**Background**

Surveyors, farmers and search teams want live and recorded video from fields with no runway. They need a small electric camera aeroplane that one person can carry, launch by hand and land on short grass. It is sold ready to fly. The maker is a small model-aircraft company with bench assembly by semi-skilled staff.

**Goals**

- One person throws it with the motor running, the hand at least 150 mm from the propeller.
- It cruises at 15 m/s for 0.48 h, drawing 90 W on average from a 14.8 V battery.
- The picture stays level in banks of up to 45°. The camera can aim from straight ahead to straight down, and 45° to either side.
- It comes apart by hand into pieces no longer than 700 mm, for a car boot.
- The battery is changed without tools.

**Constraints**

- Volume: 3,000 a year.
- Take-off mass: 1.5 kg at most. Span: 1.5 m at most.
- Loads: turns at 3 g, and landings at 2 m/s of sink. The camera and its housing must stay off level ground with the nose up to 15° down.
- Environment: dew, wet grass and dust.
- Camera: the 19 mm micro format, about 10 g, held by an M2 screw in its side.
- Battery connection: XT60, to suit the customers' chargers.
- Cost: 600 euro at the factory, with camera and battery. There is no money for press tools, and assembly must need no skilled fitting.

## Design

**What the throw, the turn and the landing ask**

I budget 1,170 g. Adding up the pieces in the foam I can mould, at 150 g a litre, gives an estimate nearer 1,340 g, so I work the loads from that. A 3 g turn puts 1.34 × 9.81 × 3 / 2 = 20 N on each wing. A landing at 2 m/s brings 2.7 J; stopped in 10 mm, that is 270 N on the belly. The motor can pull with up to 15 N.

The wing has 0.22 m² (1.3 m by a mean chord of 0.17 m). With a maximum lift coefficient of 1.1 it stalls at √(2 × 13.1 / (1.225 × 0.22 × 1.1)) = 9.4 m/s. That is a brisk throw, so thrust must help. More span would help too, but at the full 1.5 m each panel with its latch and pin would be 711 mm long, over the packing limit. I stay at 1.3 m.

**Propeller in front, camera below**

A pusher behind the wing would clear the view, but its disc would cut through a single boom and turn just behind the thrower's hand. Two booms would cure the first fault only, and add a joint. I put the propeller on a tube 177 mm ahead of the wing and hang a pod under the wing on a pylon. The hand grips the pod 239 mm behind the propeller. The blade tips pass about 10 mm from the nose, and the lowest tip is 55 mm above the camera's axis.

The price is a high thrust line. With the balance point an estimated 71 mm below it, 10.6 N of static thrust pitches the nose down with 0.75 N m.

**A wing that is light enough**

Built-up wooden wings need skilled hours that the cost aim excludes. Steam-moulded bead foam suits 3,000 a year, but two solid panels of 1.3 litres each would weigh about 390 g. I hollow them to 5 mm walls, with ribs and a web at the spar. A moulded lower skin would need two more moulds and a close fit, so a 0.05 mm polyester film closes the flat underside. One die cuts it for both wings, since it can be turned over.

Body halves, tail surfaces and hatches are also foam. Body and fairing part on the centre plane, so their inner pockets open toward the mould.

**Coming apart at 700 mm**

A one-piece wing is too long, and so is the 788 mm aircraft with a fixed tail. Each panel therefore slides over a carbon joiner, 8 mm outside and 6 mm inside. At the centre, 20 N × 300 mm over a section modulus of 34 mm³ gives 175 MPa, modest for carbon tube. The 10 mm spar carries the load on outboard. A 3 mm rear pin takes the twist, a three-pin plug mates by itself, and a sprung acetal latch holds the panel. Screws would need a tool.

The boom, 14 mm outside, is drawn into its socket by a ribbed M18 × 1 collar turned by hand. Notches key it, and a six-pin plug in its end carries the tail's leads.

**One frame for three tubes**

Motor tube, joiner and boom meet in a two-part frame of PA6-GF30, injection-moulded with 1.1 mm walls. Foam alone would bear these tubes on very little area. Two plywood plates bolt to its sides and carry the battery tray and electronics. They are laser-cut, as are the gimbal's aluminium sheets, because there is no money for press tools.

The motor mount, tube bush, boom socket and ferrule are turned aluminium. Ribs, nose, bulkhead, skid and horn fittings are moulded ASA. The tail mount, collar and propeller are PA6-GF30.

**Power and control**

The 10.5 × 7 inch propeller sits directly on a 900 rpm/V motor. At its rated 20 A this gives 20 × 9.55 / 900 = 0.21 N m. The propeller could draw more, so the autopilot limits the current to 20 A, and allows 30 A for 10 s only above 14 m/s. A 40 A speed controller covers both.

Four 13 g servos work the two ailerons, the coupled elevator halves and the rudder, each through a 13 mm arm, a wire pushrod and a 13 mm horn. An aileron at 15 m/s needs about 138 Pa × 0.0099 m² × 0.03 m × 0.5 = 0.02 N m. The servo gives 0.06 N m steadily and 0.18 N m at its peak. The elevators and the rudder need less.

**Keeping the picture level**

Levelling in a bank needs roll, looking down needs pitch, and looking aside needs yaw, so a two-axis mount will not do. Three hollow-shaft motors drive the axes directly, and the leads run through the shafts. The 9 g camera stands 8 mm to one side of the roll axis, against the 7 g pitch motor on the other. Even 50 g mm left over would ask 0.0015 N m at 3 g, against 0.006 N m rated. Hard stops on all axes keep the leads from winding up.

The gimbal hangs on four rubber dampers. A clear polycarbonate dome, thermoformed, keeps grass and dew off it.

**Landing on the belly**

Wheels would add mass and catch in grass. A foam runner with an ASA skid reaches 28 mm below the dome, which stays clear to about 24° nose down.

**Battery, wiring and service**

The 4,000 mAh pack lies across the pod, under one strap, and slides out through a door that a magnetic side panel closes. Its XT60 plug is the main isolator. Power board and autopilot stand behind the same door. The satellite receiver sits under a magnetic top hatch. The video transmitter's fins stand in the wind on the starboard side.

**Order of assembly**

Electronics go on the port plate. The frame closes round the motor tube; plates and tray follow. The body halves are glued round this core, then the joiner and centre ribs go in. Gimbal, nose and dome follow, then motor, tail and wings. The propeller goes on last.

**Check against the brief**

The model below still has the smaller tail. The larger one must be drawn in, and the buyer must have answered on the camera's aim, before it is released.

- **Hand clearance:** met; a hand 90 mm wide, centred on the grip, stays 194 mm behind the propeller, where 150 mm is asked.
- **Throw:** missed with this tail, and to be tested with a larger one. The stall speed is high, and thrust with wing camber may pitch the nose down with about 0.9 N m. Full up elevator gives an estimated 1.0 N m, a thin margin. Should it fail, the aircraft dives just ahead of the thrower with its propeller running, so tailplane and elevators must grow before the first throw. Their size has to be worked out and the balance checked again, since they add mass behind the balance point.
- **Cruise and endurance:** 0.48 h × 90 W is 43 Wh of the pack's 59 Wh. The energy is there; speed and draw are to be tested.
- **Camera aim:** met for each motion alone. Control reaches ±165° in yaw, ±60° in roll, and 105° down, for needs of 45°, 45° and 90°. Missed when they combine: in a 45° bank, a look 45° toward the lowered wing points 30° up from the body, where the nose's rim hides the upper part of the picture. A clear view needs gimbal and dome hung lower, on a deeper runner still, so I ask the buyer: may this look be cut short in steep banks?
- **Packing:** met. The longest piece is a wing, 611 mm with latch and pin, under the 700 mm.
- **Battery change and XT60:** met; magnets, strap and XT60 plug let go by hand.
- **Mass:** met by estimate at 1,340 g, though 15% over my budget. That is 160 g under the limit; the larger tail, and any weight that balances it, must still be added to the sum.
- **Span:** met, 1,300 mm of 1,500.
- **3 g turn:** joiner and spar hold on paper, the spar with 15.4 N × 250 mm / 56 mm³ = 69 MPa at the joiner's end, from evenly spread lift beyond it. The spar stops 330 mm from the centre; foam and film beyond it must be worked out, and the glued foam is to be tested.
- **Landing:** dome clearance met, with about 12 mm left at 15° nose down. A runner 5 mm shallower would leave 12 - 5 × cos 15° = 7 mm, and the 10 mm of crush behind the 270 N would use that up. As it is, 2 mm remain on paper; hard landings nose down are still to be tested. Whether the runner gives those 10 mm, and pod and pylon bear the 270 N, isn't shown and must be worked out first.
- **Dew, grass and dust:** to be tested. The body has cooling openings and is not sealed. The boards need a coating against damp, which isn't specified yet.
- **Camera format:** met; the cradle's pocket narrows to 19.2 mm at its floor, with a hole for the M2 side screw.
- **Volume:** moulds and laser-cut sheet suit 3,000 a year, but the bench's output is not shown: the hours for each aircraft must be worked out. Assembly by semi-skilled staff is to be tested.
- **Cost:** not costed; pieces, moulds and hours must be priced against the 600 euro before release. The film cover, the shared left and right pieces, bought tubes and the absence of press tools serve it.

design.py (build123d, millimetres) builds the pieces and their assembly, and ends with product, the parts list, where each made piece names the folder of its shop programs. Its other words: bodies: what moves as one, the first standing still; joins: how the copies of a body hold; joints: a tree, each at 0 in the pose drawn; after: joints that move first; holds_by: the pair that keeps a setting, or hand, or load; loose: taken away before the rest moves; stops: copies that meet at the end of a range; loops: pins that close a linkage; springs: their two ends; cables: drawn only; order: each copy with the way it comes from, and how far; show: about six seconds of the product at work; comes_out: pulls right out; yearly: how many are made in a year; spec: the ratings, loads, sizes and flows of such a product; drives: what moves each axis; tools: tool points with their payload; balances: it walks, flies, swims or balances. Part 1 of 4:

FILE: design.py
"""Hand-launched foam camera aircraft: high wing, tractor propeller, pod on a pylon, one tail boom.

Airframe pieces share one datum: x to port, y aft from the wing's leading edge, z up from the thrust line.
"""

import math
from bisect import bisect
from functools import cache

from build123d import *


# ---- Outer shapes ----
EDGE = 3.1  # trailing edges, as thin as bead foam fills
WING = [  # x; leading edge y, trailing edge y; their heights; thickness; camber; trailing edge's thickness
    (31, -7, 199, 2, -2, 23.5, 8, EDGE), (65, 1, 194, 2, -2, 21.5, 7.5, EDGE), (140, 2, 191, 2, -1, 21, 7, EDGE), (248, 5, 187, 2, 0, 20, 6.5, EDGE),
    (410, 13.5, 174, 3, 2.5, 17.5, 5.5, EDGE), (572, 22, 161, 4, 5, 15, 4.5, EDGE), (600, 25, 160, 4.5, 5.5, 14.5, 4, EDGE), (615, 30, 160, 5, 6.5, 13.5, 3.5, 3.2),
    (627, 38, 161, 6, 8.5, 12.5, 3, 3.5), (638, 54, 163, 8.5, 15, 11, 2, 4.4), (646, 88, 164, 14, 22, 9, 1, 5.4), (650, 130, 164, 22, 26.5, 6, 0, 5.6)]
WING_STATIONS = (65, 100, 140, 190, 248, 300, 355, 410, 465, 520, 555, 580, 598, 611, 621, 629, 635, 640, 644, 647, 649, 650)
BAND_IN, SEAM, BAND_OUT = 31, 51, 65  # the black root ribs and the joint between them
SPINE_FRONT, SPINE_BACK = -31, 222
SPINE = [(-36, 15.5, -15.5), (-20, 17.5, -17.5), (0, 20, -20), (40, 24, -22), (75, 24.5, -22), (125, 20, -21), (170, 15.5, -17), (227, 13, -13)]  # y, top, bottom
SPINE_FLANK = [  # x; share of the spine's height, of its reach forward, of its reach aft
    (0, 1, 1, 1), (4, 0.95, 1, 1), (8, 0.81, 1, 1), (11, 0.63, 1, 0.96), (14, 0.43, 1, 0.64), (17, 0.27, 0.78, 0.3), (21, 0.13, 0.36, 0.12), (26, 0.04, 0.1, 0.03), (31, 0, 0, 0)]
PYLON = [  # z; front, back, half thickness
    (3, 2, 168, 27), (-6, 3, 164, 22.5), (-18, 6, 158, 19.5), (-35, 9, 152, 18), (-60, 9, 152, 18), (-74, 7, 156, 19), (-82, 2, 163, 21), (-88, -5, 172, 24), (-93, -13, 181, 28.5), (-97, -22, 190, 33)]
POD = [  # y; half width, bottom, top. Its tail, behind y 180
    (-184, 3, -161, -155), (-182, 11, -167, -151.5), (-177, 20, -174, -148), (-169, 28, -181, -141), (-160, 33, -187, -131), (-145, 39, -194, -116), (-120, 45, -203, -102),
    (-84, 50, -211, -92), (-50, 52.5, -214, -88), (0, 54, -215, -86), (60, 53.5, -214, -86), (120, 49, -204, -87), (180, 36, -180, -91), (202, 24, -160, -97), (212, 12, -141, -106), (215, 4, -129, -116)]
POD_FULLNESS = 2.5
NOSE_SEAM = -84
FAIRING = [(338, 12, -12, 12), (350, 13, -19, 12.5), (376, 15, -30, 13), (410, 16, -36, 14), (465, 16, -36, 15), (490, 15, -32, 14), (503, 11, -22, 11), (510, 6, -10, 9)]  # as POD
HEEL, HEEL_LIFT = [(484, 10, -4, 13), (500, 12, -4, 13), (512, 11, -1, 11.8), (520, 8, 2, 10.5)], 6.5  # the fairing runs on over the tailplane, as POD; its height over the elevators' joiner
FIN = [  # z; front, back, half thickness
    (4, 352, 511.5, 13), (9, 356, 514, 11.5), (14, 361, 516.5, 9.8), (22, 369, 520.5, 7.6), (36, 381, 527.5, 6), (70, 411, 545, 5), (123, 466, 572, 4.3),
    (150, 495, 584, 3.9), (170, 521, 591, 3.5), (181, 548, 595, 3), (186, 578, 597, 2.4)]
TAILPLANE = [(0, 430, 536, 8.5), (18, 430, 536, 8.5), (40, 440, 536, 7.8), (70, 447, 536, 7.2), (200, 460, 536, 6.2), (215, 464, 536, 6), (224, 472, 536, 5.6), (229, 490, 536, 4.6)]  # x; front, back, thickness
TAIL_Z = 2
PROP_Y, PROP_D, PROP_PITCH, PROP_REST = -177, 267, 178, 3
BLADE = [(5, 11, 4.2), (14, 13, 4.1), (26, 20, 3.7), (42, 28, 3.2), (62, 31, 2.8), (85, 28, 2.3), (105, 22, 1.8), (121, 15, 1.4), (130, 9, 1.1), (PROP_D / 2, 4, 1)]  # radius, chord, thickness

SKID_WALL, SOLE = 1, -249  # the skid lies 28 under the camera's dome, which stays clear of the ground up to 24 degrees nose down
THRUST_LINE = SKID_WALL - SOLE  # above the floor
GLUE = 0.1  # bond line
DRAFT, SHUT_OFF = 1, 4  # of walls; of faces on which the halves of a mould shut
FOAM_WALL = 5  # foam of 150 g a litre is too heavy for solid wings and a solid pod, so they are hollow

# ---- Propeller drive ----
HUB_D, HUB_H, HUB_BORE = 16, 9, 5.1  # on the M5 shaft
MOTOR_D, MOTOR_BELL, MOTOR_Y = 28, 35, -127  # its mounting face
MOTOR_SEAT = MOTOR_Y - PROP_Y - HUB_H / 2
MOTOR_HOLES = [(8, 0), (-8, 0), (0, 9.5), (0, -9.5)]  # M3 on the 16 x 19 cross of 22 mm outrunners
LEAD_WINDOW, LEAD_WINDOW_AT, LEAD_WAY = 11, 9, 135  # for the motor's leads with their 3.5 bullet plugs: its diameter, its distance from the motor, degrees from port round the underside
MOUNT_LENGTH, MOUNT_FLOOR, MOUNT_BORE = 23, 2.5, 26.2
BUSH_SPIGOT, BUSH_TAPER, MOUNT_SCREW = 8, 9, 19  # the screws stand this far behind the motor
TUBE_D, TUBE_BACK = 22, 22.5
TUBE_FRONT = MOTOR_Y + MOUNT_LENGTH - BUSH_SPIGOT
RIVET_Y, RIVET_UP, RIVET_HOLE, RIVET_GRIP = -22, 25, 2.5, 2.25
RIVET_D, RIVET_HEAD, RIVET_RIM, RIVET_CROWN, RIVET_BULB, RIVET_MANDREL = 2.4, 5, 0.35, 1, 3.5, 1.55
PILOT = 1.7  # for tapping screws: 2.2 in ASA, 2 in filled nylon

# ---- Centre frame and pylon ----
FRAME = [(22.5, -26), (22.5, 12.4), (44, 15.5), (66, 15.5), (72, 4), (124, 4), (130, 10), (146, 10), (150, 8.5), (150, -8.5), (100, -16), (92, -26)]
FRAME_HALF, FRAME_WALL, FRAME_CORNER, FRAME_NOSE = 9, 1.1, 2, SPINE_FRONT - 2  # its nose shows as a ring round the tube
FRAME_BOLTS = [(32, -19), (80, -19), (80, -4)]
FRAME_DUCT, FRAME_WINDOW = (38, 74), (40, 72, -21, -4, 5)
FRAME_MIDDLE = (96, -5)  # of its side, in y and z
PLY = 1.5
PLATE_FRONT, PLATE_BACK, PLATE_WAIST = 24, 88, -92
PLATE_BAY, PLATE_LEGS = (-12, -132), ((22, 58.5), (80.5, 92.5))  # the front corner over the battery; from and to y
PLATE_TAB, PLATE_TABS = 8, (30.5, 51, 86.5)
WEBS, WEB_TABS, WEB_TOP = (PLATE_LEGS[0][0], 38), (-140, -172), -133  # two webs box the plates' front legs in, ahead of and behind the battery's socket: their y, and heights
PLATE_WINDOWS = [FRAME_WINDOW, (34, 78, -92, -29, 12), (34, 88.5, -117, -107, 3), (-4, 24, -125, -111, 5)]
PYLON_ROOM = [(-30, 87, 133, 10.4), (-62, 87, 133, 10.4), (-78, 87, 137, 12.2), (-96, 87, 158, 23)]  # behind the plates: z; front, back, half width
PYLON_FOOT = [(-30, 14, 10.5), (-76, 14, 10.5), (-84, 8, 15), (-96, -6, 23)]  # beside them: z; front, half width
BODY_KEYS = [(-72, -226), (120, -22)]
BODY_CORES = [(36, 76, -80, -8, 12.7), (26, 46, 0, 14, 26), (64, 71, -1, 14, 26), (10, 21, -1, 10, 26)]  # where the foam beside frame and plates is thicker than a wall: from and to y, from and to z, as far as x

# ---- Wing joint; all but ribs and lever ----
JOINER_D, JOINER_REACH, SPAR_D, SPAR_END = 8, 150, 10, 330
SPAR_Y, SPAR_Z = 55, 8
PIN_Y, PIN_Z, PIN_D, PIN_LENGTH, PIN_SLOT = 160, 2.7, 3, 24, 0.6
PLUG_Y, PLUG_Z, PLUG = 136, 5.5, (9, 11, 5)
LEAD_CHANNEL = (5, PLUG_Z + 1.5)  # in the wing's underside: its width, and the height of its roof
RIB_WALL, RIB_END, RIB_TAPER = 0.95, 1.1, 0.25
CENTRE_GATE, WING_GATE, GATE_RELIEF = (73, 4), (85, 4), 5  # y and z of each rib's gate; a hole in the other rib clears its vestige
TONGUES, TONGUE_DEPTH = [(8, 44), (94, 126)], 4  # foam that enters the ribs, from and to y
RIB_WINDOWS = [(17, 46, -0.5, 12), (93, 127, -0.5, 11)]
WING_BAYS = [(70, 13.5), (248, 17.5), (595, 34), (607, 45), (607, 125), (243, 148), (243, 164), (70, 171)]  # the hollow under the upper skin: x, y
WING_RIBS, HINGE_BLOCK = (140, 322, 460), (10, 15)  # x; the foam round each hinge point: width, length
WING_FLAT, WING_FLAT_AT = (0.5, 0.1), (BAND_OUT, 0, -3)  # the underside is flat for its cover: degrees of rise outboard and aft, and a point of it
WING_FLAT_FADE, WING_FLAT_SHARES = [(BAND_OUT, 1), (611, 1), (635, 0), (650, 0)], (0.05, 0.95)  # it fades into the tip; from and to this share of the chord
WING_COVER, FILM, FILM_CORNER = [(0.5, 9), (183, 13), (532, 29.5), (546.5, 43), (546.5, 129), (182, 152.5), (182, 168.5), (0.5, 175.5)], 0.05, 3  # from that point; it laps 4.5 onto the foam
LATCH_Y, LATCH_WIDTH, LATCH_IN, LATCH_OUT, LATCH_TOP, LATCH_THICK = 80, 14, 39.5, 88, 20, 2.4
LATCH_PIVOT, LATCH_SWING, LATCH_SILL, LATCH_FLOOR, LATCH_BEVEL = (68, 15.6), 10, 16.8, 11.8, 3
LATCH_NECK, LATCH_SHOULDER, LATCH_DISH = 11.5, 63, (10, 0.4)  # the lever is narrow up to its pivot; the thumb's dish in its button
LATCH_TIP = LATCH_OUT - 0.6  # the button ends short of its channel, since its top edge swings outward
TUB_WALL, SPRING_X, SPRING_D, SPRING_WIRE = 2.2, 77, 5, 0.5
SILL_THICK, HOOK_PLAY = 2.2, 0.35
SPRING_FITTED, SPRING_FREE, SPRING_COILS = 6.3, 9, 4

# ---- Control surfaces ----
AILERON_IN, AILERON_OUT = (248, 154), (572, 133)  # the hinge line's ends
ELEVATOR_Y, ELEVATOR_IN, ELEVATOR_OUT = 514, 19, 200
RUDDER_FOOT, RUDDER_RAKE, RUDDER_TOP, RUDDER_CHORD = (494, 24), 26, 123, 25
THROW = {"aileron": 20, "elevator": 30, "rudder": 25}
HINGE_GAP, END_GAP, CAP_LENGTH = 0.3, 0.8, 22
HINGES = {"aileron": (45, 170, 300), "elevator": (40, 160), "rudder": (36, 92)}  # along each hinge line
HINGE_D, HINGE_LENGTH, HINGE_HOLE = 2.4, 11, 2.5
PEG_D, PEG_LENGTH, PEG_HOLE, PEGS = 2, 8, 2.1, (5.5, 12)
HORN_ARM, HORN_THICK, HORN_EYE = 13, 1.6, 3
ROD_D, ROD_BEND, ROD_HOLE, KEEPER, END_PLAY = 1.2, 2.4, 1.3, 2, 0.05
ROD_THREAD, ROD_PITCH, THREAD_LENGTH = 1.4, 0.3, 7  # M1.4, rolled
CLEVIS_D, CLEVIS_SLOT, CLEVIS_LENGTH, ROD_TIP, ROD_CRANK = 3.4, 5, 12, 7, 17.5  # lengths from the clevis's pin; it screws 2 either way
TORQUE_ROD, TORQUE_LEG, TORQUE_BEND = 6, 9, 4  # the wire that couples the elevators: how far it enters a fitting, its legs, their radius
SERVO_CASE, SERVO_EARS, SERVO_PITCH, SERVO_AXIS = (22.8, 12.2, 22.7), 32.3, 27.8, 6.1  # micro servo, 13 g
SERVO_BELOW, SERVO_EAR, SERVO_BOSS, SERVO_ARM = 15.9, 2.5, 10.8, 14.2  # heights from the ears' underside
SERVO_MID = SERVO_AXIS - SERVO_CASE[0] / 2
SERVO_LEAD = 4 - SERVO_BELOW  # its lead leaves the case at this height
SERVO_PLUG, SERVO_SOCKET = (6.4, 3.4, 3), 8  # each servo has a plug of its own: width, thickness, length; the socket's length
WING_JACK, ELEVATOR_JACK, RUDDER_JACK = (14, -18.5), (442, -18), (1, -19.5)  # the sockets' mouths: x and z of the servo, the elevator's y and z
LINKS = {"aileron": (0, -52, -4.5), "elevator": (0, -48, -17), "rudder": (-52, -72.5, 0)}  # servo arm from horn, in the hinge's frame
SERVO_COVER, COVER_CORNER, COVER_LAP, COVER_AT = (48, 48, 0.3), 4, 3, -2  # its middle lies so far along the servo from the shaft
COVER_SLOT, COVER_SLOT_AT = (10, 20, 2), (SERVO_ARM, 1 - COVER_AT)

# ---- Boom and tail; all but the collar ----
BOOM_D, BOOM_FRONT, BOOM_BACK, BOOM_KEY = 14, 160, 374, 8  # both ends are notched, in one plane
BOOM_NOTCH, PLUG_LUG, SOCKET_FLATS = 2, 3, 9.6
BOOM_SLEEVE = BOOM_D + 2 * FRAME_WALL  # the frame's tail, on whose end the socket is glued
SOCKET_D, SOCKET_PITCH, SOCKET_FRONT, SOCKET_STEP, SOCKET_BACK = 18, 1, 204, 214, 229  # M18 x 1
FERRULE_D, FERRULE_LENGTH, RING_CORD, RING_SQUEEZED = 16.6, 5, 1, 0.8
COLLAR_D, COLLAR_FRONT, COLLAR_BACK, COLLAR_THREAD = 20.8, 222.5, 237, 8
COLLAR_RIBS, COLLAR_RIB, COLLAR_GRIP = 12, 2.4, 11.5
TAIL_SOCKET_FRONT, FIN_BASE, FIN_HEEL = 336, 14, 500
KEEL = [(346, -7.5), (379, -7.5), (388, 1), (419, -8), (430, -5), (446, -3), (488, -3), (488, -23), (470, -26), (440, -28), (414, -31), (400, -31), (378, -22), (346, -10.5)]
KEEL_HALF, KEEL_FLANGE = 0.9, 1.4
SADDLE, SADDLE_Z, SADDLE_HALF = (446, 486), -1.5, 6
FIN_ROD_D, FIN_ROD_AHEAD, FIN_ROD = 2.5, 38, (-58, 96)  # from the rudder's hinge, and along it
TAIL_ROD_D, TAIL_ROD_Y, TAIL_ROD_Z, TAIL_ROD_REACH = 2, 492, 0.6, 175
TAIL_ROOM = [(377, -13), (377, 3), (424, 3), (428, -8), (489, -8), (489, -22), (470, -23), (409, -23), (416, -6), (393, -6), (388, -18)]  # it leaves a seat for the rudder servo
RUDDER_WINDOW = (396, 416)
RUDDER_BAY = [(379, -13), (388, 4), (396, 15), (414, 15), (423, -9), (410, -27.5), (396, -27.5), (383, -21.5)]  # the rudder servo and its plug come out through it, to starboard
LEAD_NOTCH = (5, 5, 12)  # in the keel, for each servo's lead: width; depth at the rudder's and at the elevator's
TAIL_SLOT = [(345.8, -10.7), (345.8, 0), (368, 0), (377, 7), (RUDDER_WINDOW[0], 7), (RUDDER_WINDOW[0], 15), (RUDDER_WINDOW[1], 15), (RUDDER_WINDOW[1], 4), (430, 1), (488.2, 1), (488.2, -23.2), (470, -26.2), (440, -28.2), (414, -31.2), (407, -31.7), (400, -31.2), (378, -22.2)]  # its floor dips under the tail mount's gate

# ---- Pod ----
POD_ROOM, POD_MOUTH, POD_SILL, POD_RIBS = (NOSE_SEAM + FOAM_WALL, 206), 8, -163, (-33, 26, 62)
GRIP_Y, GRIP_RIB = POD_RIBS[2], 42  # where the hand throws it, a rib goes up both sides as far in as this x
TRAY_Z, TRAY, TRAY_HALF, TRAY_WING = -184, (-38, 94), 24, (30, -36, 28)  # its underside; from and to y; under the battery's port end
PANEL, PANEL_BACK, PANEL_PROUD, PANEL_GAP = (-38, 103, -186, -107), 38, 0.8, 1
DOOR = (-33, 99, TRAY_Z + PLY, -111)
PANEL_MAGNETS, MAGNET_PAD = [(-31.5, -113.5), (96.5, -113.5), (31, -179.5)], 12  # clear of the ways of battery and boards
SCOOP, SCOOP_FLOOR, PANEL_LIP = (69, 89, -215, -183), 29.5, 12  # a finger goes up it and hooks behind the panel's skin
GRILLE, GRILLE_SLOTS = (PANEL[1] + PANEL_GAP, 112, -178, -116), 9
HATCH = [(-27, 76, 5), (27, 76, 5), (27, 103, 12), (13, 122, 14), (-13, 122, 14), (-27, 103, 12)]  # x, y, corner radius
HATCH_FLOOR, HATCH_SEAT, HATCH_GAP = 4, 6, 0.5
HATCH_SLOT, HATCH_MAGNET, HATCH_MAGNET_D = (18, 23.5, 87, 91, 15), (19, 89), 3  # for a fingernail: from and to x, from and to y, its floor
MAGNET_D, MAGNET_H = 6, 2
NOSE_WALL, BULKHEAD = 1, 1.2
SIDE_EAR, TOP_EAR, EAR_SCREW = (-57, -143, -115), (-66, 15), (-75, -126)  # back, bottom, top; back, half width; y, z
BROW = [(NOSE_SEAM, 0.6), (-76, 1.5), (-66, 2), (-58, 1), (-48, -1.5)]  # the foam stands up round the top ear: y, height
CHIN_Y, CHIN_Z, CHIN_SLOPE = -127, -168, 3  # the nose's rim, 30 degrees above the camera's level view
DOME_R, DOME_WALL, DOME_DEPTH, DOME_DRAFT, DOME_FOOT = 37.3, 0.8, 16, 3, 2  # inside; its centre lies this far under the rim
DOME_FLANGE = [(48.4, 41, 2), (42, -6.5, 150), (30.3, -40, 38), (14, -55.3, 28)]  # its port half, which follows the rim
DOME_SCREWS, DOME_LUG = [(0, -47), (37, 36), (-37, 36)], (4.5, 7)
INLET_D, INLET_REACH, INLETS = 6, 45, (-30, -14, 14, 30)  # cooling air, a third of the grille's area, so that the barometer sees little ram pressure
RUNNER, RUNNER_HALF, SKID_TOE, SKID_HEEL = [(NOSE_SEAM, -205), (NOSE_SEAM, SOLE, 12), (-30, SOLE, 100), (96, -211.5), (102, -205)], 11, SOLE + 11, 64
RUNNER_ROOM = [(-62, -205), (-62, SOLE + FOAM_WALL), (-33, SOLE + FOAM_WALL), (POD_RIBS[2], -215), (POD_RIBS[2], -205)]  # its toe is solid

# ---- Gimbal ----
GIMBAL_Y, GIMBAL_Z = -128, -189
SHEET, SHEET_BEND, ARM_WIDTH = 1.21, 1.5, 17
GIMBAL_MOTOR_D, GIMBAL_MOTOR_H, GIMBAL_BOLT, GIMBAL_BORE, CABLE_BUSH = 17, 8, 5.5, 4, 5
CAMERA, CAMERA_FRONT, CAMERA_BACK, CAMERA_EDGE = 19, -5, 9, 0.6  # the 19 mm micro camera standard
CRADLE_WALL, CRADLE_LEDGE = 1.2, 1.9
PITCH_FACE = CAMERA / 2 + 0.1 + CRADLE_LEDGE + CRADLE_WALL
ROLL_FACE, YAW_FACE, LEAD_HOLE = 20, 29, 7.5  # the leads pass each arm's flange this far from its base
CAMERA_X, CAMERA_Y = -8, -10  # the camera stands off the roll and the yaw axis by so much, and so balances the motors
YAW_REACH, ROLL_REACH = CAMERA_Y + ROLL_FACE + SHEET + GIMBAL_MOTOR_H, CAMERA_X + PITCH_FACE + GIMBAL_MOTOR_H
YAW_SWING, ROLL_SWING, PITCH_SWING = 170, 65, (-110, 150)  # to the stop each way; the controller keeps 5 degrees inside
STOP_D, STOP_PIN, STOP_PEG, STOP_HEAD, STOP_GAP = 2, 8, 6, (3.5, 1.2), 10  # grooved pins, ISO 8746: the fixed and the moving one's length; degrees between two that touch
STOP_RADIUS, STOP_EDGE = STOP_D / 2 / math.sin(math.radians(STOP_GAP / 2)), 3.5
FINGER_D, FINGER_LEAN = 2.4, sum(PITCH_SWING) / 2  # the cradle's stop, which meets the edges of the roll arm; degrees under the line of sight
FINGER_RADIUS = (ARM_WIDTH + FINGER_D) / 2 / math.sin(math.radians(PITCH_SWING[1] - FINGER_LEAN))
FINGER = (-FINGER_RADIUS * math.cos(math.radians(FINGER_LEAN)), -FINGER_RADIUS * math.sin(math.radians(FINGER_LEAN)))  # y, z
GRIP_BORE, LEAD_LOOP, LEAD_ARCH = 2, 10, 68  # grommets hold the leads in both flanges; their free loops stand so far off the pitch motor's flange, and so high over the camera
DAMPERS, DAMPER_GAP, DAMPER_NECK = 32, 9, 5
PLATE_Z = GIMBAL_Z + YAW_FACE + SHEET + GIMBAL_MOTOR_H
SHELF_Z = PLATE_Z + SHEET + DAMPER_GAP
SHELF_REACH, SHELF_SCREWS = NOSE_SEAM - BULKHEAD - SHEET - GIMBAL_Y, (14, 10)
SHELF_TONGUE, STAY = (35, 8), (1.4, 7, 7)  # the shelf's front end rests in a rib of the nose: its reach and width; the rib's thickness, its lap, its height each way

# ---- Electrics ----
BOARD, BOARD_THICK, BOARD_CORNER = (54, 52), 1.2, 3
STACK_AT, STACK_HOLES, STACK_BORE = (69.5, -146), 30.5, 3.2  # M3 on the 30.5 square of flight stacks; both boards slide off their studs and out of the door
STACK_SCREW, STACK_NUT, SPACER = 25, 2.4, 10  # threaded spacers clamp the power board, and leave 4.3 over its capacitor
GROMMET_NECK, GROMMET_D, GROMMET_LIP = 4, 6.5, 2  # the autopilot floats on four
XT60, XT60_PITCH, XT60_AT = (15.6, 8.2), 7.2, (31, -152)  # XT60 panel socket, facing the door
XT60_FLANGE, XT60_SCREWS, XT60_MOUTH, XT60_GRIP = (32, 10, 3), 25, 6, 12
BATTERY, BATTERY_AT, BATTERY_PAD = (44, 76, 44), (-4, -4), (36, 54, 2)  # it lies across the pod, and slides straight out of the door
STRAP, STRAP_X, STRAP_SLOT, SLEEVE = 12, 21, (2, 1.2), 10  # its slots and their mouths, open to the tray's edge; the pack's far end enters a sleeve of foam so deep
ESC, ESC_AT = (24, 52, 9), (4, -118)
RECEIVER, RECEIVER_AT = (15, 24, 5), (62, -100)
VIDEO, VIDEO_AT, VIDEO_HOLES, VIDEO_LUG = (32, 32, 9), (-55, -169), 25.5, 3  # M2 on the 25.5 square; it sits in the starboard side with its fins in the wind
SEAT, SEAT_WALL, SEAT_DEPTH, SEAT_BOSS, SEAT_PILOT, SEAT_WINDOW = 39, 1, 3, (4.4, 4), 1.6, 19  # the plate that it is screwed to lies so deep under the skin
GPS, GPS_Y, GPS_LEAD_Y = (22, 22, 7), 93, 113
GIMBAL_BOARD, GIMBAL_BOARD_Y = (20, 18, 4), -101
PILOT_PLUGS = {  # JST SH sockets: x; on the upper (1) or the lower edge (-1); pins
    "throttle": (-21, 1, 2), "right aileron": (-13.2, 1, 3), "tail": (-4.4, 1, 6), "GPS": (4.9, 1, 4), "left aileron": (12.7, 1, 3), "receiver": (20.5, 1, 4),
    "power": (-8, -1, 12), "gimbal": (5.5, -1, 4), "video": (14, -1, 4)}
POWER_PLUGS = {"power": (-8, -1, 12), "gimbal": (6.5, -1, 4), "video": (18, 1, 4)}  # the two of 14.8 V are JST GH, which no other plug fits
BATTERY_PADS, ESC_PADS, PAD_HOLE = [(3.6, 4), (-3.6, 4)], [(4.5, 21), (-4.5, 21)], 3  # plus and minus


# ---- Curves and outer bodies ----
def between(rows, at):
    """The values of a table at a place, on curves that pass through its rows and never overshoot them."""
    rows = sorted(rows)
    k = min(max(bisect([row[0] for row in rows], at) - 1, 0), len(rows) - 2)
    step = rows[k + 1][0] - rows[k][0]
    t, values = (at - rows[k][0]) / step, []
    for c in range(1, len(rows[0])):
        rates = [(b[c] - a[c]) / (b[0] - a[0]) for a, b in zip(rows, rows[1:])]
        slopes = [rates[0], *(2 * p * q / (p + q) if p * q > 0 else 0 for p, q in zip(rates, rates[1:])), rates[-1]]
        values.append((1 + 2 * t) * (1 - t) ** 2 * rows[k][c] + t * (1 - t) ** 2 * step * slopes[k] + t * t * (3 - 2 * t) * rows[k + 1][c] + t * t * (t - 1) * step * slopes[k + 1])
    return values


def spread(first, last, count):
    return [first + (last - first) * k / (count - 1) for k in range(count)]


CHORD_STATIONS = [(1 - math.cos(t)) / 2 for t in spread(0, 0.85 * math.pi, 13)]
CHORD_STATIONS = [s / CHORD_STATIONS[-1] for s in CHORD_STATIONS]


def foil_point(s, side, front, back, z_front, z_back, thick, camber, edge=EDGE):
    """Chordwise place and height on the upper (1) or lower (-1) face of a NACA four-digit section, at the share s of its chord."""
    half = 5 * thick * (0.2969 * math.sqrt(s) - 0.126 * s - 0.3516 * s**2 + 0.2843 * s**3 - 0.1036 * s**4) + edge / 2 * s
    rise = camber * (1 - ((s - 0.4) / (0.4 if s < 0.4 else 0.6)) ** 2)
    return front + (back - front) * s, z_front + (z_back - z_front) * s + rise + side * half


def foil(*sizes):
    """Points from the trailing edge over the top, round the nose and back underneath."""
    return [foil_point(s, 1, *sizes) for s in CHORD_STATIONS[:0:-1]] + [foil_point(s, -1, *sizes) for s in CHORD_STATIONS]


def curve(points):
    return Edge.make_spline([Vector(p) for p in points], parameters=list(range(len(points))))


def closed(points):
    """A curve through the points, shut by a straight trailing edge."""
    return Wire([curve(points), Edge.make_line(points[-1], points[0])])


def flat_height(x, y):
    return WING_FLAT_AT[2] + sum(math.tan(math.radians(rise)) * run for rise, run in zip(WING_FLAT, (x - BAND_OUT, y)))


def wing_section(x):
    points, flat = foil(*between(WING, x)), between(WING_FLAT_FADE, x)[0] * (x >= BAND_OUT)
    shares = [0] * (len(CHORD_STATIONS) - 1) + CHORD_STATIONS
    return closed([(x, y, z + flat * (flat_height(x, y) - z) * (WING_FLAT_SHARES[0] < s < WING_FLAT_SHARES[1])) for (y, z), s in zip(points, shares)])


def wing_height(x, y, side):
    """Height of the wing's upper (1) or lower (-1) face, or of its mean line (0)."""
    sizes = between(WING, x)
    return foil_point((y - sizes[0]) / (sizes[1] - sizes[0]), side, *sizes)[1]


def oval(y, half, bottom, top, fullness=POD_FULLNESS):
    """A full oval across the aircraft, in an upper and a lower arc."""
    mid, high, arcs = (bottom + top) / 2, (top - bottom) / 2, []
    for way in (1, -1):
        rays = [(math.cos(t), math.sin(t)) for t in spread(0, math.pi, 13)]
        reach = [(abs(c) ** fullness + abs(s) ** fullness) ** (-1 / fullness) for c, s in rays]
        points = [Vector(way * half * c * r, y, mid + way * high * s * r) for (c, s), r in zip(rays, reach)]
        lead = Vector(0, 0, way * high * math.pi / 12)
        arcs.append(Edge.make_spline(points, [lead, -lead], parameters=list(range(13)), scale=False))
    return Wire(arcs)


@cache
def wing_skin():
    return Solid.make_loft([wing_section(x) for x in WING_STATIONS])


@cache
def centre_skin():
    """The port half of the centre section: the wing's section swells into the spine that carries both tubes."""
    root, sections = foil(*WING[0][1:]), []
    shares = CHORD_STATIONS[:0:-1] + CHORD_STATIONS
    for x in spread(0, BAND_IN, 14):
        height, ahead, aft = between(SPINE_FLANK, x)
        points = []
        for k, ((y, z), s) in enumerate(zip(root, shares)):
            crest_y = SPINE[0][0] + (SPINE[-1][0] - SPINE[0][0]) * s
            crest_z = between(SPINE, crest_y)[k > len(root) // 2] if s else 0
            points.append((x, y + (crest_y - y) * (ahead + (aft - ahead) * s), z + (crest_z - z) * max(height, 0) ** (0.7 + 0.35 * s)))
        sections.append(closed(points))
    return Solid.make_loft(sections) & block(-1, 40, SPINE_FRONT, SPINE_BACK, -40, 40)


def upright_section(z, front, back, half, edge):
    return closed([(x, y, z) for y, x in foil(front, back, 0, 0, 2 * half - 0.3 * edge, 0, edge)])


@cache
def pylon_skin():
    return Solid.make_loft([upright_section(z, *between(PYLON, z), 6) for z in (3, -3, -10, -18, -28, -40, -52, -63, -72, -79, -85, -89.5, -93.5, -97)])


def pod_section(y, grow=0.0):
    """The pod's section, grown or shrunk square to its skin."""
    sizes, ahead, behind = (between(POD, y + dy) for dy in (0, -0.1, 0.1))
    return oval(y, *(v + way * grow * min(math.hypot(1, (b - a) / 0.2), 2.2) for v, a, b, way in zip(sizes, ahead, behind, (1, -1, 1))))


@cache
def pod_skin():
    return Solid.make_loft([pod_section(y) for y in (*spread(NOSE_SEAM, 176, 13), 190, 200, 206, 210.5, 213.5, 215)])


@cache
def pod_sleeve(grow):
    """The middle of the pod, grown: the outside of what lies proud of the foam."""
    return Solid.make_loft([pod_section(y, grow) for y in spread(-60, 160, 10)])


@cache
def nose_skin():
    return Solid.make_loft([pod_section(y) for y in (-184, -183, -181, -178, -174, -168, -160, -151, -141, -130, -118, -105, -92, -78, -64, -50)])


@cache
def fairing_skin():
    return Solid.make_loft([oval(y, *between(FAIRING, y)) for y in (338, 346, 356, 368, 382, 398, 415, 432, 449, 465, 479, 490, 499, 505, 510)])


@cache
def fin_skin():
    return Solid.make_loft([upright_section(z, *between(FIN, z), EDGE) for z in (4, 8, 13, 19, 27, 38, 53, 72, 95, 118, 138, 154, 166, 174, 180, 184, 186)])


def tailplane_sizes(x):
    front, back, thick = between(TAILPLANE, abs(x))
    return front, back, TAIL_Z, TAIL_Z, thick - 0.3 * EDGE, 0


@cache
def tailplane_skin():
    half = (9, 20, 31, 45, 65, 95, 130, 165, 192, 208, 218, 224, 227, 229)
    return Solid.make_loft([closed([(x, y, z) for y, z in foil(*tailplane_sizes(x))]) for x in (*(-x for x in half[::-1]), *half)])


def blade_angle(radius):
    """The helix angle of the pitch, eased toward the hub so that the root fits it."""
    return min(math.atan(PROP_PITCH / (2 * math.pi * radius)), math.radians(16 + 0.5 * radius))


def on_blade(radius, along, across):
    """A point of the blade along +x, from its place along and across the chord; the propeller pulls toward +z."""
    c, s = math.cos(blade_angle(radius)), math.sin(blade_angle(radius))
    return radius, -along * c - across * s, -along * s + across * c


def blade_sections():
    sections = []
    for radius in (5, 11, 18, 26, 35, 46, 59, 73, 87, 100, 111, 119, 126, 131, PROP_D / 2):
        chord, thick = between(BLADE, radius)
        sections.append(closed([on_blade(radius, u, v) for u, v in foil(-0.45 * chord, 0.55 * chord, 0, 0, thick - 0.25, 0.03 * chord, 0.8)]))
    return sections


def inset_section(x, inset, at, share=0.965):
    """The wing's section at x, shrunk square to its skin and cut short of the trailing edge, in the plane x = at."""
    sizes, points = between(WING, x), []
    for s, side in [(s * share, 1) for s in CHORD_STATIONS[:0:-1]] + [(s * share, -1) for s in CHORD_STATIONS]:
        (y, z), (y1, z1) = foil_point(s, side, *sizes), foil_point(s + 1e-6, side, *sizes)
        run = math.hypot(y1 - y, z1 - z)
        points.append((at, y + side * inset * (z1 - z) / run, z - side * inset * (y1 - y) / run))
    return closed(points)


def centre_rib_room(inset, start=BAND_IN - 1, end=SEAM - RIB_END):
    return Solid.make_loft([inset_section(BAND_IN, inset, start), inset_section(SEAM, inset + 0.3, end)], ruled=True)


def wing_rib_room(inset, start=SEAM + RIB_END, end=BAND_OUT + 1):
    return Solid.make_loft([inset_section(BAND_OUT, inset + RIB_TAPER + 0.2, start, 0.962), inset_section(BAND_OUT, inset + RIB_TAPER + 0.05, end)], ruled=True)


@cache
def nose_room(wall):
    return Solid.make_loft([pod_section(y, -wall) for y in (-181.5, -180, -177.5, -174, -168, -160, -151, -141, -130, -118, -105, -92, -78, -64, -49)])


def pod_side(y, z):
    """Half the pod's width at a place on its side."""
    half, bottom, top = between(POD, y)
    return half * (1 - abs((2 * z - bottom - top) / (top - bottom)) ** POD_FULLNESS) ** (1 / POD_FULLNESS)


def pod_normal(y, z):
    return Vector(1, pod_side(y - 0.5, z) - pod_side(y + 0.5, z), pod_side(y, z - 0.5) - pod_side(y, z + 0.5))


# ---- Plain bodies ----
def block(x0, x1, y0, y1, z0, z1):
    return Solid.make_box(x1 - x0, y1 - y0, z1 - z0, Plane((x0, y0, z0)))


def rod_x(d, x0, x1, y, z):
    return Solid.make_cylinder(d / 2, x1 - x0, Plane((x0, y, z), z_dir=(1, 0, 0)))


def rod_y(d, y0, y1, x=0, z=0):
    return Solid.make_cylinder(d / 2, y1 - y0, Plane((x, y0, z), x_dir=(-1, 0, 0), z_dir=(0, 1, 0)))


def rod_z(d, z0, z1, x=0, y=0):
    return Solid.make_cylinder(d / 2, z1 - z0, Plane((x, y, z0)))


def corners(a0, a1, b0, b1):
    return [(a0, b0), (a1, b0), (a1, b1), (a0, b1)]


def prism(plane, points, start, end, radius=0, grow=0, draft=0):
    """A polygon on a plane, its corners rounded, extruded along the plane's normal; a point's third number is its own radius."""
    flat = [p[:2] for p in points]
    if sum(a[0] * b[1] - a[1] * b[0] for a, b in zip(flat, flat[1:] + flat[:1])) < 0:
        flat.reverse()
    with BuildPart() as body:
        with BuildSketch(plane.offset(start)) as outline:
            Polygon(*flat, align=None)
            for p in points:
                if r := p[2] if len(p) > 2 else radius:
                    fillet(outline.vertices().sort_by_distance((p[0], p[1], 0))[0], r)
            if grow:
                offset(amount=grow, kind=Kind.INTERSECTION)
        extrude(amount=abs(end - start), dir=plane.z_dir * math.copysign(1, end - start), taper=draft)
    return body.part.solid()


def rounded(solid, way, radius, *more):
    """The solid with the edges of its end toward that way rounded, and these others with them."""
    return solid.fillet(radius, [*solid.faces().sort_by(Axis((0, 0, 0), way))[-1].edges(), *more])


def turned(profile):
    """A profile of (diameter, z) points, revolved about z."""
    with BuildPart() as body:
        with BuildSketch(Plane.XZ):
            Polygon(*[(d / 2, z) for d, z in profile], align=None)
        revolve(axis=Axis.Z)
    return body.part


def drilled(at, along, d, depth):
    """The hole that a twist drill leaves, from 1 ahead of the place where it starts."""
    return Plane(at, z_dir=along).location * turned([(0, -1), (d, -1), (d, depth), (0, depth + 0.3 * d)])


def mirrored(part):
    with BuildPart() as other:
        mirror(part, about=Plane.YZ)
    return other.part


def facing(at, z_dir, x_dir=None):
    return Plane(at, x_dir=x_dir, z_dir=z_dir).location


def starboard(place, symmetric="z"):
    """The mirror image of a place, for a piece that is symmetric across its own x, y or z."""
    plane = Plane(place)
    origin, x, z = (Vector(-v.X, v.Y, v.Z) for v in (plane.origin, plane.x_dir, plane.z_dir))
    return facing(origin, -z if symmetric == "z" else z, -x if symmetric == "x" else x)


# ---- Hinge lines: x along the hinge, y toward the trailing edge, the horn toward -z ----
def mean_line(x, y):
    return Vector(x, y, wing_height(x, y, 0))


def trailing_edge(x):
    sizes = between(WING, x)
    return Vector(x, sizes[1], sizes[3])


AILERON_LINE = mean_line(*AILERON_OUT) - mean_line(*AILERON_IN)
RAKE = Vector(0, math.sin(math.radians(RUDDER_RAKE)), math.cos(math.radians(RUDDER_RAKE)))
HINGE = {
    "aileron": facing(mean_line(*AILERON_IN), AILERON_LINE.cross(trailing_edge(AILERON_IN[0]) - mean_line(*AILERON_IN)), AILERON_LINE),
    "elevator": Location((ELEVATOR_IN, ELEVATOR_Y, TAIL_Z)),
    "rudder": facing((0, *RUDDER_FOOT), (-1, 0, 0), RAKE),
}
SPAN = {"aileron": AILERON_LINE.length, "elevator": ELEVATOR_OUT - ELEVATOR_IN - END_GAP, "rudder": 130}
SURFACE = {  # at the inner and the outer end: half thickness, chord, height of the trailing edge
    "aileron": ((5.2, 33.2, 0), (4.9, 27.8, 1.6)), "elevator": ((3.3, 22, 0), (2.9, 22, 0)), "rudder": ((4.4, RUDDER_CHORD, 0), (3.4, RUDDER_CHORD, 0))}
AILERON_DROOP = math.degrees(math.asin(-Plane(HINGE["aileron"]).y_dir.Z))


def at(place, x=0, y=0, z=0):
    return (place * Pos(x, y, z)).position


def arm_place(name):
    """A servo's arm: z along its shaft, y toward the horn's side."""
    along, ahead, low = LINKS[name]
    return HINGE[name] * facing((along + HORN_THICK / 2 - SERVO_ARM, ahead, low), (1, 0, 0), (0, -1, 0))


SERVO = {  # the cases; the wing's lies level, long end forward
    "aileron": arm_place("aileron") * Rot(0, 0, 180 + AILERON_DROOP), "elevator": arm_place("elevator"), "rudder": arm_place("rudder")}
EAR_TILT = pod_normal(*EAR_SCREW)
EAR_PLACE = facing((pod_side(*EAR_SCREW), *EAR_SCREW), EAR_TILT)
SEAT_TILT = pod_normal(*VIDEO_AT)
SEAT_PLACE = facing((pod_side(*VIDEO_AT), *VIDEO_AT), SEAT_TILT, Vector(0, 0, 1).cross(SEAT_TILT)) * Pos(0, 0, -SEAT_DEPTH)  # as if to port: x aft, y up
WING_FLAT_PLACE = facing(WING_FLAT_AT, (*(-math.tan(math.radians(rise)) for rise in WING_FLAT), 1), (1, 0, math.tan(math.radians(WING_FLAT[0]))))
CHIN = Pos(0, CHIN_Y, CHIN_Z) * Rot(-CHIN_SLOPE, 0, 0)
DOME_PLACE = CHIN * Rot(0, 180, 0)
RIVET_WAY = Vector(math.cos(math.radians(RIVET_UP)), 0, math.sin(math.radians(RIVET_UP)))
RIVET_PLACE = facing(Vector(0, RIVET_Y, 0) + RIVET_WAY * (TUBE_D / 2 + FRAME_WALL), RIVET_WAY)


# ---- Body ----
def hatch_well():
    return prism(Plane.XY, HATCH, HATCH_FLOOR, 40)


def ear_well(front=NOSE_SEAM - 1):
    """For the nose's top ear."""
    return block(-1, TOP_EAR[1] + 0.3, front, TOP_EAR[0] + 0.3, -105, -80)


def tube_mouths():
    """For the frame's nose, and for the boom's socket."""
    return [rod_y(TUBE_D + 2 * (FRAME_WALL + GLUE), SPINE_FRONT - 1, PLATE_FRONT + 0.2), rod_y(SOCKET_D + 2 * GLUE, SOCKET_FRONT, SPINE_BACK + 1)]


def pylon_plate_outline():
    """The part of a plate that lies in the foam."""
    return [(PLATE_FRONT, PLATE_WAIST), (PLATE_FRONT, 12.4), *FRAME[2:5], (PLATE_BACK, HATCH_FLOOR), (PLATE_BACK, PLATE_WAIST)]


@cache
def body_pockets():
    """What is moulded into the glue face of each half"""
    seat = FRAME_HALF + PLY + GLUE
    return [
        prism(Plane.YZ, FRAME, -1, FRAME_HALF + GLUE, FRAME_CORNER, GLUE),
        prism(Plane.YZ, pylon_plate_outline(), -1, seat, grow=GLUE),
        *[Solid.make_loft([Wire.make_polygon([(x, y, z) for x, y in outline]) for z, outline in sections], ruled=True) for sections in (
            [(z, [(-1, front), (half, front), (3, back), (-1, back)]) for z, front, back, half in PYLON_ROOM],
            [(z, [(-1, front), (0.3 * half, front), (half, front + 24), (half, PLATE_BACK), (-1, PLATE_BACK)]) for z, front, half in PYLON_FOOT])],
        rod_y(BOOM_SLEEVE + 2 * GLUE, FRAME[8][0] - 2, SOCKET_FRONT),
        *[rod_x(7, 0, seat + 4, y, z) for y, z in FRAME_BOLTS],
        *[prism(Plane.YZ, corners(*outline), -1, reach, 3) for *outline, reach in BODY_CORES],
    ]


def magnet_pads(start, end):
    return [rod_x(MAGNET_PAD, start, end, y, z) for y, z in PANEL_MAGNETS]


def door_frame(start, wall):
    """The foam round the recess of panel and grille."""
    return prism(Plane.YZ, corners(PANEL[0], GRILLE[1], *PANEL[2:]), start, 70, 8, PANEL_GAP + wall)


def scoop(wall=0.0):
    return prism(Plane.YZ, corners(*SCOOP), SCOOP_FLOOR - wall, 70, 5, wall)


def battery_sleeve():
    """It takes the pack's far end, over a rib that stops it."""
    (x, y), half, top = BATTERY_AT, BATTERY[0] / 2 + 0.5, TRAY_Z + PLY + BATTERY_PAD[2] + BATTERY[2] + 1
    end = BATTERY[1] / 2 - x + 0.3
    sleeve = prism(Plane.YZ, corners(y - half, y + half, TRAY_Z + 12, top), end - SLEEVE, 60, grow=FOAM_WALL) - block(0, 70, y - half, y + half, -220, top)
    return [sleeve, block(end, 60, y - FOAM_WALL / 2, y + FOAM_WALL / 2, TRAY_Z + 12, top + 1)]


def seat_prism(side, depth, radius=4):
    """A square round the transmitter's seat, straight out of the pod from so far under the seat."""
    (y, z), half = VIDEO_AT, side / 2
    return prism(Plane.YZ, corners(y - half, y + half, z - half, z + half), 20, 70, radius) & SEAT_PLACE * block(-40, 40, -40, 40, -depth, 30)


def grip_rib():
    return block(GRIP_RIB, 70, GRIP_Y - FOAM_WALL / 2, GRIP_Y + FOAM_WALL / 2, -220, -90)


@cache
def pod_room(door):
    """The hollow of a pod half, shut in front under the nose, round the ribs under the tray and, to port, door frame and scoop or, to starboard, the battery's sleeve and the transmitter's seat"""
    with BuildPart() as room:
        add(Solid.make_loft([pod_section(y, -FOAM_WALL) for y in (*spread(POD_ROOM[0], 172, 12), 186, 196, POD_ROOM[1])]))
        add(Solid.make_loft([pod_section(y, -POD_MOUTH) for y in (NOSE_SEAM - 1, POD_ROOM[0] + 1)]) & block(-1, 60, -100, 0, POD_SILL, 0))
        add(block(-1, 60, -100, 250, -220, 0), mode=Mode.INTERSECT)
        add(prism(Plane.YZ, RUNNER_ROOM, -1, RUNNER_HALF - FOAM_WALL))
        add([block(-2, 60, y - FOAM_WALL / 2, y + FOAM_WALL / 2, SOLE, TRAY_Z) for y in POD_RIBS], mode=Mode.SUBTRACT)
        if door:
            add(door_frame(PANEL_BACK - FOAM_WALL, FOAM_WALL), mode=Mode.SUBTRACT)
            add([*magnet_pads(PANEL_BACK - MAGNET_H - FOAM_WALL, PANEL_BACK), scoop(FOAM_WALL)], mode=Mode.SUBTRACT)
        else:
            add([*battery_sleeve(), grip_rib(), seat_prism(SEAT + 2 * FOAM_WALL + 1, FOAM_WALL, 8)], mode=Mode.SUBTRACT)
    return room.part


def runner(half):
    return prism(Plane.YZ, RUNNER, -half, half)


def brow():
    return Solid.make_loft([oval(y, 26, top - 26, top) for y, rise in BROW for top in [between(POD, y)[2] + rise]])


@cache
def body_half():
    with BuildPart() as half:
        add(centre_skin())
        add([skin & block(0, 99, -200, 300, -300, 99) for skin in (pylon_skin(), pod_skin(), brow(), runner(RUNNER_HALF))])
        add([centre_rib_room(RIB_WALL + GLUE, BAND_IN - 2) & block(0, BAND_IN + TONGUE_DEPTH, *tongue, -20, 30) for tongue in TONGUES])
        for pocket in (*body_pockets(), *tube_mouths(), hatch_well(), ear_well()):
            add(pocket, mode=Mode.SUBTRACT)
        add([rod_x(JOINER_D + GLUE, 0, 60, SPAR_Y, SPAR_Z), plug_window(0, 60, 0.5, 0)], mode=Mode.SUBTRACT)  # joiner; the aileron lead with its socket
        add(rod_x(6.5, 0, 30, RIVET_Y, RIVET_PLACE.position.Z + 0.3), mode=Mode.SUBTRACT)
        add(block(28, 60, NOSE_SEAM - 1, SIDE_EAR[0] + 0.3, SIDE_EAR[1] - 0.3, SIDE_EAR[2] + 0.3), mode=Mode.SUBTRACT)
    return half.part

def body_keys(grow):
    return [Solid.make_cone(4.5 + grow, 3.5 + grow, 5 + grow, Plane((0, y, z), z_dir=(1, 0, 0))) for y, z in BODY_KEYS]


def make_body_left():
    with BuildPart() as half:
        add(body_half())
        add(pod_room(True), mode=Mode.SUBTRACT)
        add(prism(Plane.YZ, corners(*PANEL), PANEL_BACK, 70, 8, PANEL_GAP), mode=Mode.SUBTRACT)
        add(block(PANEL_BACK, 70, PANEL[1], GRILLE[1] + GLUE, GRILLE[2] - GLUE, GRILLE[3] + GLUE), mode=Mode.SUBTRACT)
        add(prism(Plane.YZ, corners(*DOOR), 30, PANEL_BACK + 1, 4) - [*magnet_pads(20, 60), scoop(FOAM_WALL)], mode=Mode.SUBTRACT)
        add(scoop(), mode=Mode.SUBTRACT)
        add(prism(Plane.YZ, corners(GRILLE[0] + 2.2, GRILLE[1] - 1, GRILLE[2] + 2, GRILLE[3] - 2), 30, PANEL_BACK + 1), mode=Mode.SUBTRACT)  # cooling air
        add([rod_x(MAGNET_D + GLUE, PANEL_BACK - MAGNET_H, PANEL_BACK + 1, y, z) for y, z in PANEL_MAGNETS], mode=Mode.SUBTRACT)
        add(body_keys(GLUE), mode=Mode.SUBTRACT)
    return half.part


def make_body_right():
    with BuildPart() as half:
        mirror(body_half() - pod_room(False) - seat_prism(SEAT + 1, 0) - seat_prism(VIDEO_HOLES + SEAT_BOSS[0] + 2, 10, 3), about=Plane.YZ)
        add(body_keys(0))
    return half.part


def make_side_panel():
    grip = corners(*SCOOP[:3], PANEL[2] + PANEL_LIP)
    hollow = prism(Plane.YZ, corners(*PANEL), PANEL_BACK - 1, 70, 8, -FOAM_WALL) - [*magnet_pads(30, 80), grip_rib(), prism(Plane.YZ, grip, 30, 80, 5, FOAM_WALL)]
    with BuildPart() as panel:
        add(prism(Plane.YZ, corners(*PANEL), PANEL_BACK, 70, 8))
        add(pod_sleeve(PANEL_PROUD), mode=Mode.INTERSECT)
        add([room & pod_sleeve(PANEL_PROUD - FOAM_WALL) for room in (hollow, prism(Plane.YZ, grip, PANEL_BACK - 1, 70, 5))], mode=Mode.SUBTRACT)  # its hollow, and the lip for a finger
        add([rod_x(MAGNET_D + GLUE, PANEL_BACK - 1, PANEL_BACK + MAGNET_H, y, z) for y, z in PANEL_MAGNETS], mode=Mode.SUBTRACT)
    return panel.part


def grille_bar(k):
    """The height of its middle; they are counted from below."""
    return GRILLE[2] + 0.65 + k * (GRILLE[3] - GRILLE[2] - 1.3) / GRILLE_SLOTS


def make_grille():
    y0, y1, _, _ = GRILLE
    with BuildPart() as grille:
        add(prism(Plane.YZ, corners(*GRILLE), PANEL_BACK, 56, draft=0.6))
        add(pod_sleeve(-0.3), mode=Mode.INTERSECT)
        for k in range(GRILLE_SLOTS):
            add(prism(Plane.YZ, corners(y0 + 1.1, y1 - 1.1, grille_bar(k) + 0.45, grille_bar(k + 1) - 0.45), 56, PANEL_BACK - 1, draft=0.6), mode=Mode.SUBTRACT)
    return grille.part


def make_top_hatch():
    (x, y), (inner, outer, front, back, low) = HATCH_MAGNET, HATCH_SLOT
    floor = HATCH_SEAT
    with BuildPart() as hatch:
        add([centre_skin(), centre_skin().mirror(Plane.YZ)])
        add(prism(Plane.XY, HATCH, floor, 40, grow=-HATCH_GAP), mode=Mode.INTERSECT)
        add(prism(Plane.XY, corners(-13, 13, GPS_Y - 12, GPS_LEAD_Y + 4), floor - 1, floor + GPS[2] + 3, 1), mode=Mode.SUBTRACT)
        for side in (1, -1):
            add(rod_z(HATCH_MAGNET_D + GLUE, floor - 1, floor + MAGNET_H, side * x, y), mode=Mode.SUBTRACT)
            add(prism(Plane.XY, corners(side * inner, side * outer, front, back), low, 30, 1.2), mode=Mode.SUBTRACT)
    return hatch.part


def make_skid():
    """It shoes the runner, from its toe to behind the point of balance."""
    with BuildPart() as skid:
        add(prism(Plane.YZ, RUNNER, -RUNNER_HALF, RUNNER_HALF, grow=SKID_WALL))
        add(prism(Plane.YZ, [(-90, SKID_TOE), (-70, SKID_TOE), (-70, -210), (SKID_HEEL, -210), (SKID_HEEL, SOLE - 5), (-90, SOLE - 5)], -20, 20), mode=Mode.INTERSECT)
        add(runner(20), mode=Mode.SUBTRACT)
    return skid.part


def make_transmitter_seat():
    """Its glue face lies on z = 0; the transmitter's leads and their plugs pass its window"""
    d, height = SEAT_BOSS
    with BuildPart() as seat:
        with BuildSketch():
            RectangleRounded(SEAT, SEAT, 4)
            RectangleRounded(SEAT_WINDOW, SEAT_WINDOW, 3, mode=Mode.SUBTRACT)
        extrude(amount=SEAT_WALL, taper=DRAFT)
        with BuildSketch():
            with GridLocations(VIDEO_HOLES, VIDEO_HOLES, 2, 2):
                Circle(d / 2)
        extrude(amount=-height, taper=DRAFT)
        with GridLocations(VIDEO_HOLES, VIDEO_HOLES, 2, 2):
            Cylinder(SEAT_PILOT / 2, 3 * height, mode=Mode.SUBTRACT)
    return seat.part


def nose_stock():
    """The nose's outline seen from the side and from above: up to the seam, with its three ears."""
    with BuildPart() as stock:
        add(block(-70, 70, -200, NOSE_SEAM, -230, -70))
        add(prism(Plane.YZ, [(NOSE_SEAM - 1, SIDE_EAR[1]), (SIDE_EAR[0], SIDE_EAR[1] + 0.5, 4), (SIDE_EAR[0], SIDE_EAR[2] - 0.5, 4), (NOSE_SEAM - 1, SIDE_EAR[2])], -70, 70))
        add(prism(Plane.XY, [(-TOP_EAR[1], NOSE_SEAM - 1), (TOP_EAR[1], NOSE_SEAM - 1), (TOP_EAR[1] - 0.5, TOP_EAR[0], 4), (0.5 - TOP_EAR[1], TOP_EAR[0], 4)], -105, -70))
    return stock.part


def chin():
    """All that lies under the nose's rim."""
    return CHIN * block(-80, 80, -100, 120, -90, 0)


def dome_lug(x, y, root, tip):
    """A rib along y that stands on the chin's plane, for the dome's screw at that place."""
    (width, height), across, foot = DOME_LUG, Plane((0, 0, 0), x_dir=(1, 0, 0), z_dir=(0, 1, 0)), at(CHIN, x, y).Z
    return prism(across, corners(x - width / 2, x + width / 2, -foot - height, 5 - foot), CHIN_Y + root, CHIN_Y + tip, draft=0.6) - chin()


def nose_lug():
    x, y = DOME_SCREWS[0]
    return dome_lug(x, y, y - 12, y + 3.5) & nose_skin()


def nose_stay():
    """A rib whose slot, with its lead-in, takes the tongue of the gimbal's shelf as the nose goes on."""
    (thick, lap, height), tip, low, high = STAY, GIMBAL_Y - SHELF_TONGUE[0], SHELF_Z - GLUE / 2, SHELF_Z + SHEET + GLUE
    across, mouth = Plane((0, 0, 0), x_dir=(1, 0, 0), z_dir=(0, 1, 0)), tip + lap
    slot = [(tip - 1, low), (mouth - 2, low), (mouth + 1, low - 2), (mouth + 1, high + 2), (mouth - 2, high), (tip - 1, high)]
    rib = prism(across, corners(-thick / 2, thick / 2, -high - height, height - low), tip - 15, mouth, draft=0.5)
    return (rib & nose_room(NOSE_WALL / 2)) - prism(Plane.YZ, slot, -2, 2)


def lug_holes(screws):
    return [(at(CHIN, x, y), Plane(CHIN).z_dir, PILOT, 10) for x, y in screws]


def ear_holes(d, start, depth):
    return [(at(place, z=-start), -Plane(place).z_dir, d, depth) for place in (EAR_PLACE, starboard(EAR_PLACE, "x"))]


def make_nose(holes=True):
    with BuildPart() as nose:
        add(nose_skin())
        add(nose_stock(), mode=Mode.INTERSECT)
        add(nose_room(NOSE_WALL), mode=Mode.SUBTRACT)
        add(chin(), mode=Mode.SUBTRACT)
        add([nose_lug(), nose_stay()])
        if holes:
            add([drilled(*hole) for hole in ear_holes(2.4, 0, 4) + lug_holes(DOME_SCREWS[:1])], mode=Mode.SUBTRACT)
    return nose.part


def dome_form(grow, reach=70):
    """The dome's inside, grown: a hemisphere on a drafted skirt, on a plate whose top is the flange's face."""
    radius, lean = DOME_R + grow, math.radians(DOME_DRAFT)
    with BuildPart() as form:
        with BuildSketch(Plane.XZ):
            with BuildLine():
                crown = CenterArc((0, DOME_DEPTH), radius, DOME_DRAFT, 90 - DOME_DRAFT)
                FilletPolyline(crown @ 0, (radius / math.cos(lean) + (DOME_DEPTH - grow) * math.tan(lean), grow), (reach, grow), radius=DOME_FOOT - grow)
                Polyline((reach, grow), (reach, -10), (0, -10), crown @ 1)
            make_face()
        revolve(axis=Axis.Z)
    return form.part


def dome_flange(start, end):
    return prism(Plane.XY, [*DOME_FLANGE, *[(-x, y, r) for x, y, r in DOME_FLANGE[::-1]]], start, end)


def dome_holes():
    inlets = [(INLET_REACH * math.sin(math.radians(angle)), -INLET_REACH * math.cos(math.radians(angle))) for angle in INLETS]
    return [((x, y, 0), (0, 0, 1), d, 1.5) for d, places in ((2.4, DOME_SCREWS), (INLET_D, inlets)) for x, y in places]


def make_dome():
    """Clear; it shuts the nose from below, and keeps grass, dew and wind off the gimbal."""
    with BuildPart() as dome:
        add(dome_form(DOME_WALL))
        add(dome_form(0), mode=Mode.SUBTRACT)
        add(dome_flange(-1, 60), mode=Mode.INTERSECT)
        add([rod_z(d, -1, 2, x, y) for (x, y, _), _, d, _ in dome_holes()], mode=Mode.SUBTRACT)
    return dome.part


def make_bulkhead(holes=True):
    across = Plane((0, 0, 0), x_dir=(1, 0, 0), z_dir=(0, 1, 0))  # x, -z
    out = Vector(EAR_TILT.X, 0, EAR_TILT.Z).normalized()
    lug = [EAR_PLACE.position + out * u + out.cross(across.z_dir) * v for u, v in corners(-7, 3, -2.25, 2.25)]
    boss_z = SHELF_Z + SHEET + SHELF_SCREWS[1]
    with BuildPart() as bulkhead:
        add(block(-70, 70, NOSE_SEAM - BULKHEAD, NOSE_SEAM, -230, -70))
        add([prism(across, [(side * p.X, -p.Z) for p in lug], NOSE_SEAM, EAR_SCREW[0] + 4.5, draft=0.6) for side in (1, -1)])  # lugs for the nose's screws
        add(nose_room(NOSE_WALL + 0.1), mode=Mode.INTERSECT)
        add(chin(), mode=Mode.SUBTRACT)
        add([dome_lug(x, y, NOSE_SEAM - BULKHEAD - CHIN_Y, y - 3.5) for x, y in DOME_SCREWS[1:]])
        add(prism(across, corners(-38, 38, 5 - SHELF_Z, -POD_SILL), NOSE_SEAM - 3, NOSE_SEAM + 1, 5), mode=Mode.SUBTRACT)  # cooling air
        add(prism(across, [(-16, 103, 8), (16, 103, 8), (32, 120, 3), (-32, 120, 3)], NOSE_SEAM - 3, NOSE_SEAM + 1), mode=Mode.SUBTRACT)  # leads
        for side in (1, -1):
            add(Solid.make_cone(2.6, 2.45, 5, Plane((side * SHELF_SCREWS[0], NOSE_SEAM, boss_z), z_dir=(0, 1, 0))))
            add(rod_y(PILOT, NOSE_SEAM - 3, NOSE_SEAM + 7, side * SHELF_SCREWS[0], boss_z), mode=Mode.SUBTRACT)
        if holes:
            add([drilled(*hole) for hole in ear_holes(PILOT, NOSE_WALL, 7) + lug_holes(DOME_SCREWS[1:])], mode=Mode.SUBTRACT)
    return bulkhead.part


# ---- Centre frame, plates and trays ----
def frame_hole(side=1):
    place = RIVET_PLACE if side > 0 else starboard(RIVET_PLACE, "x")
    return place.position, -Plane(place).z_dir, RIVET_HOLE, 3


def sprue_hole(side=1):
    """It takes the moulding's sprue away with it"""
    return (side * (TUBE_D / 2 + FRAME_WALL), *FRAME_MIDDLE), (-side, 0, 0), 3, 5
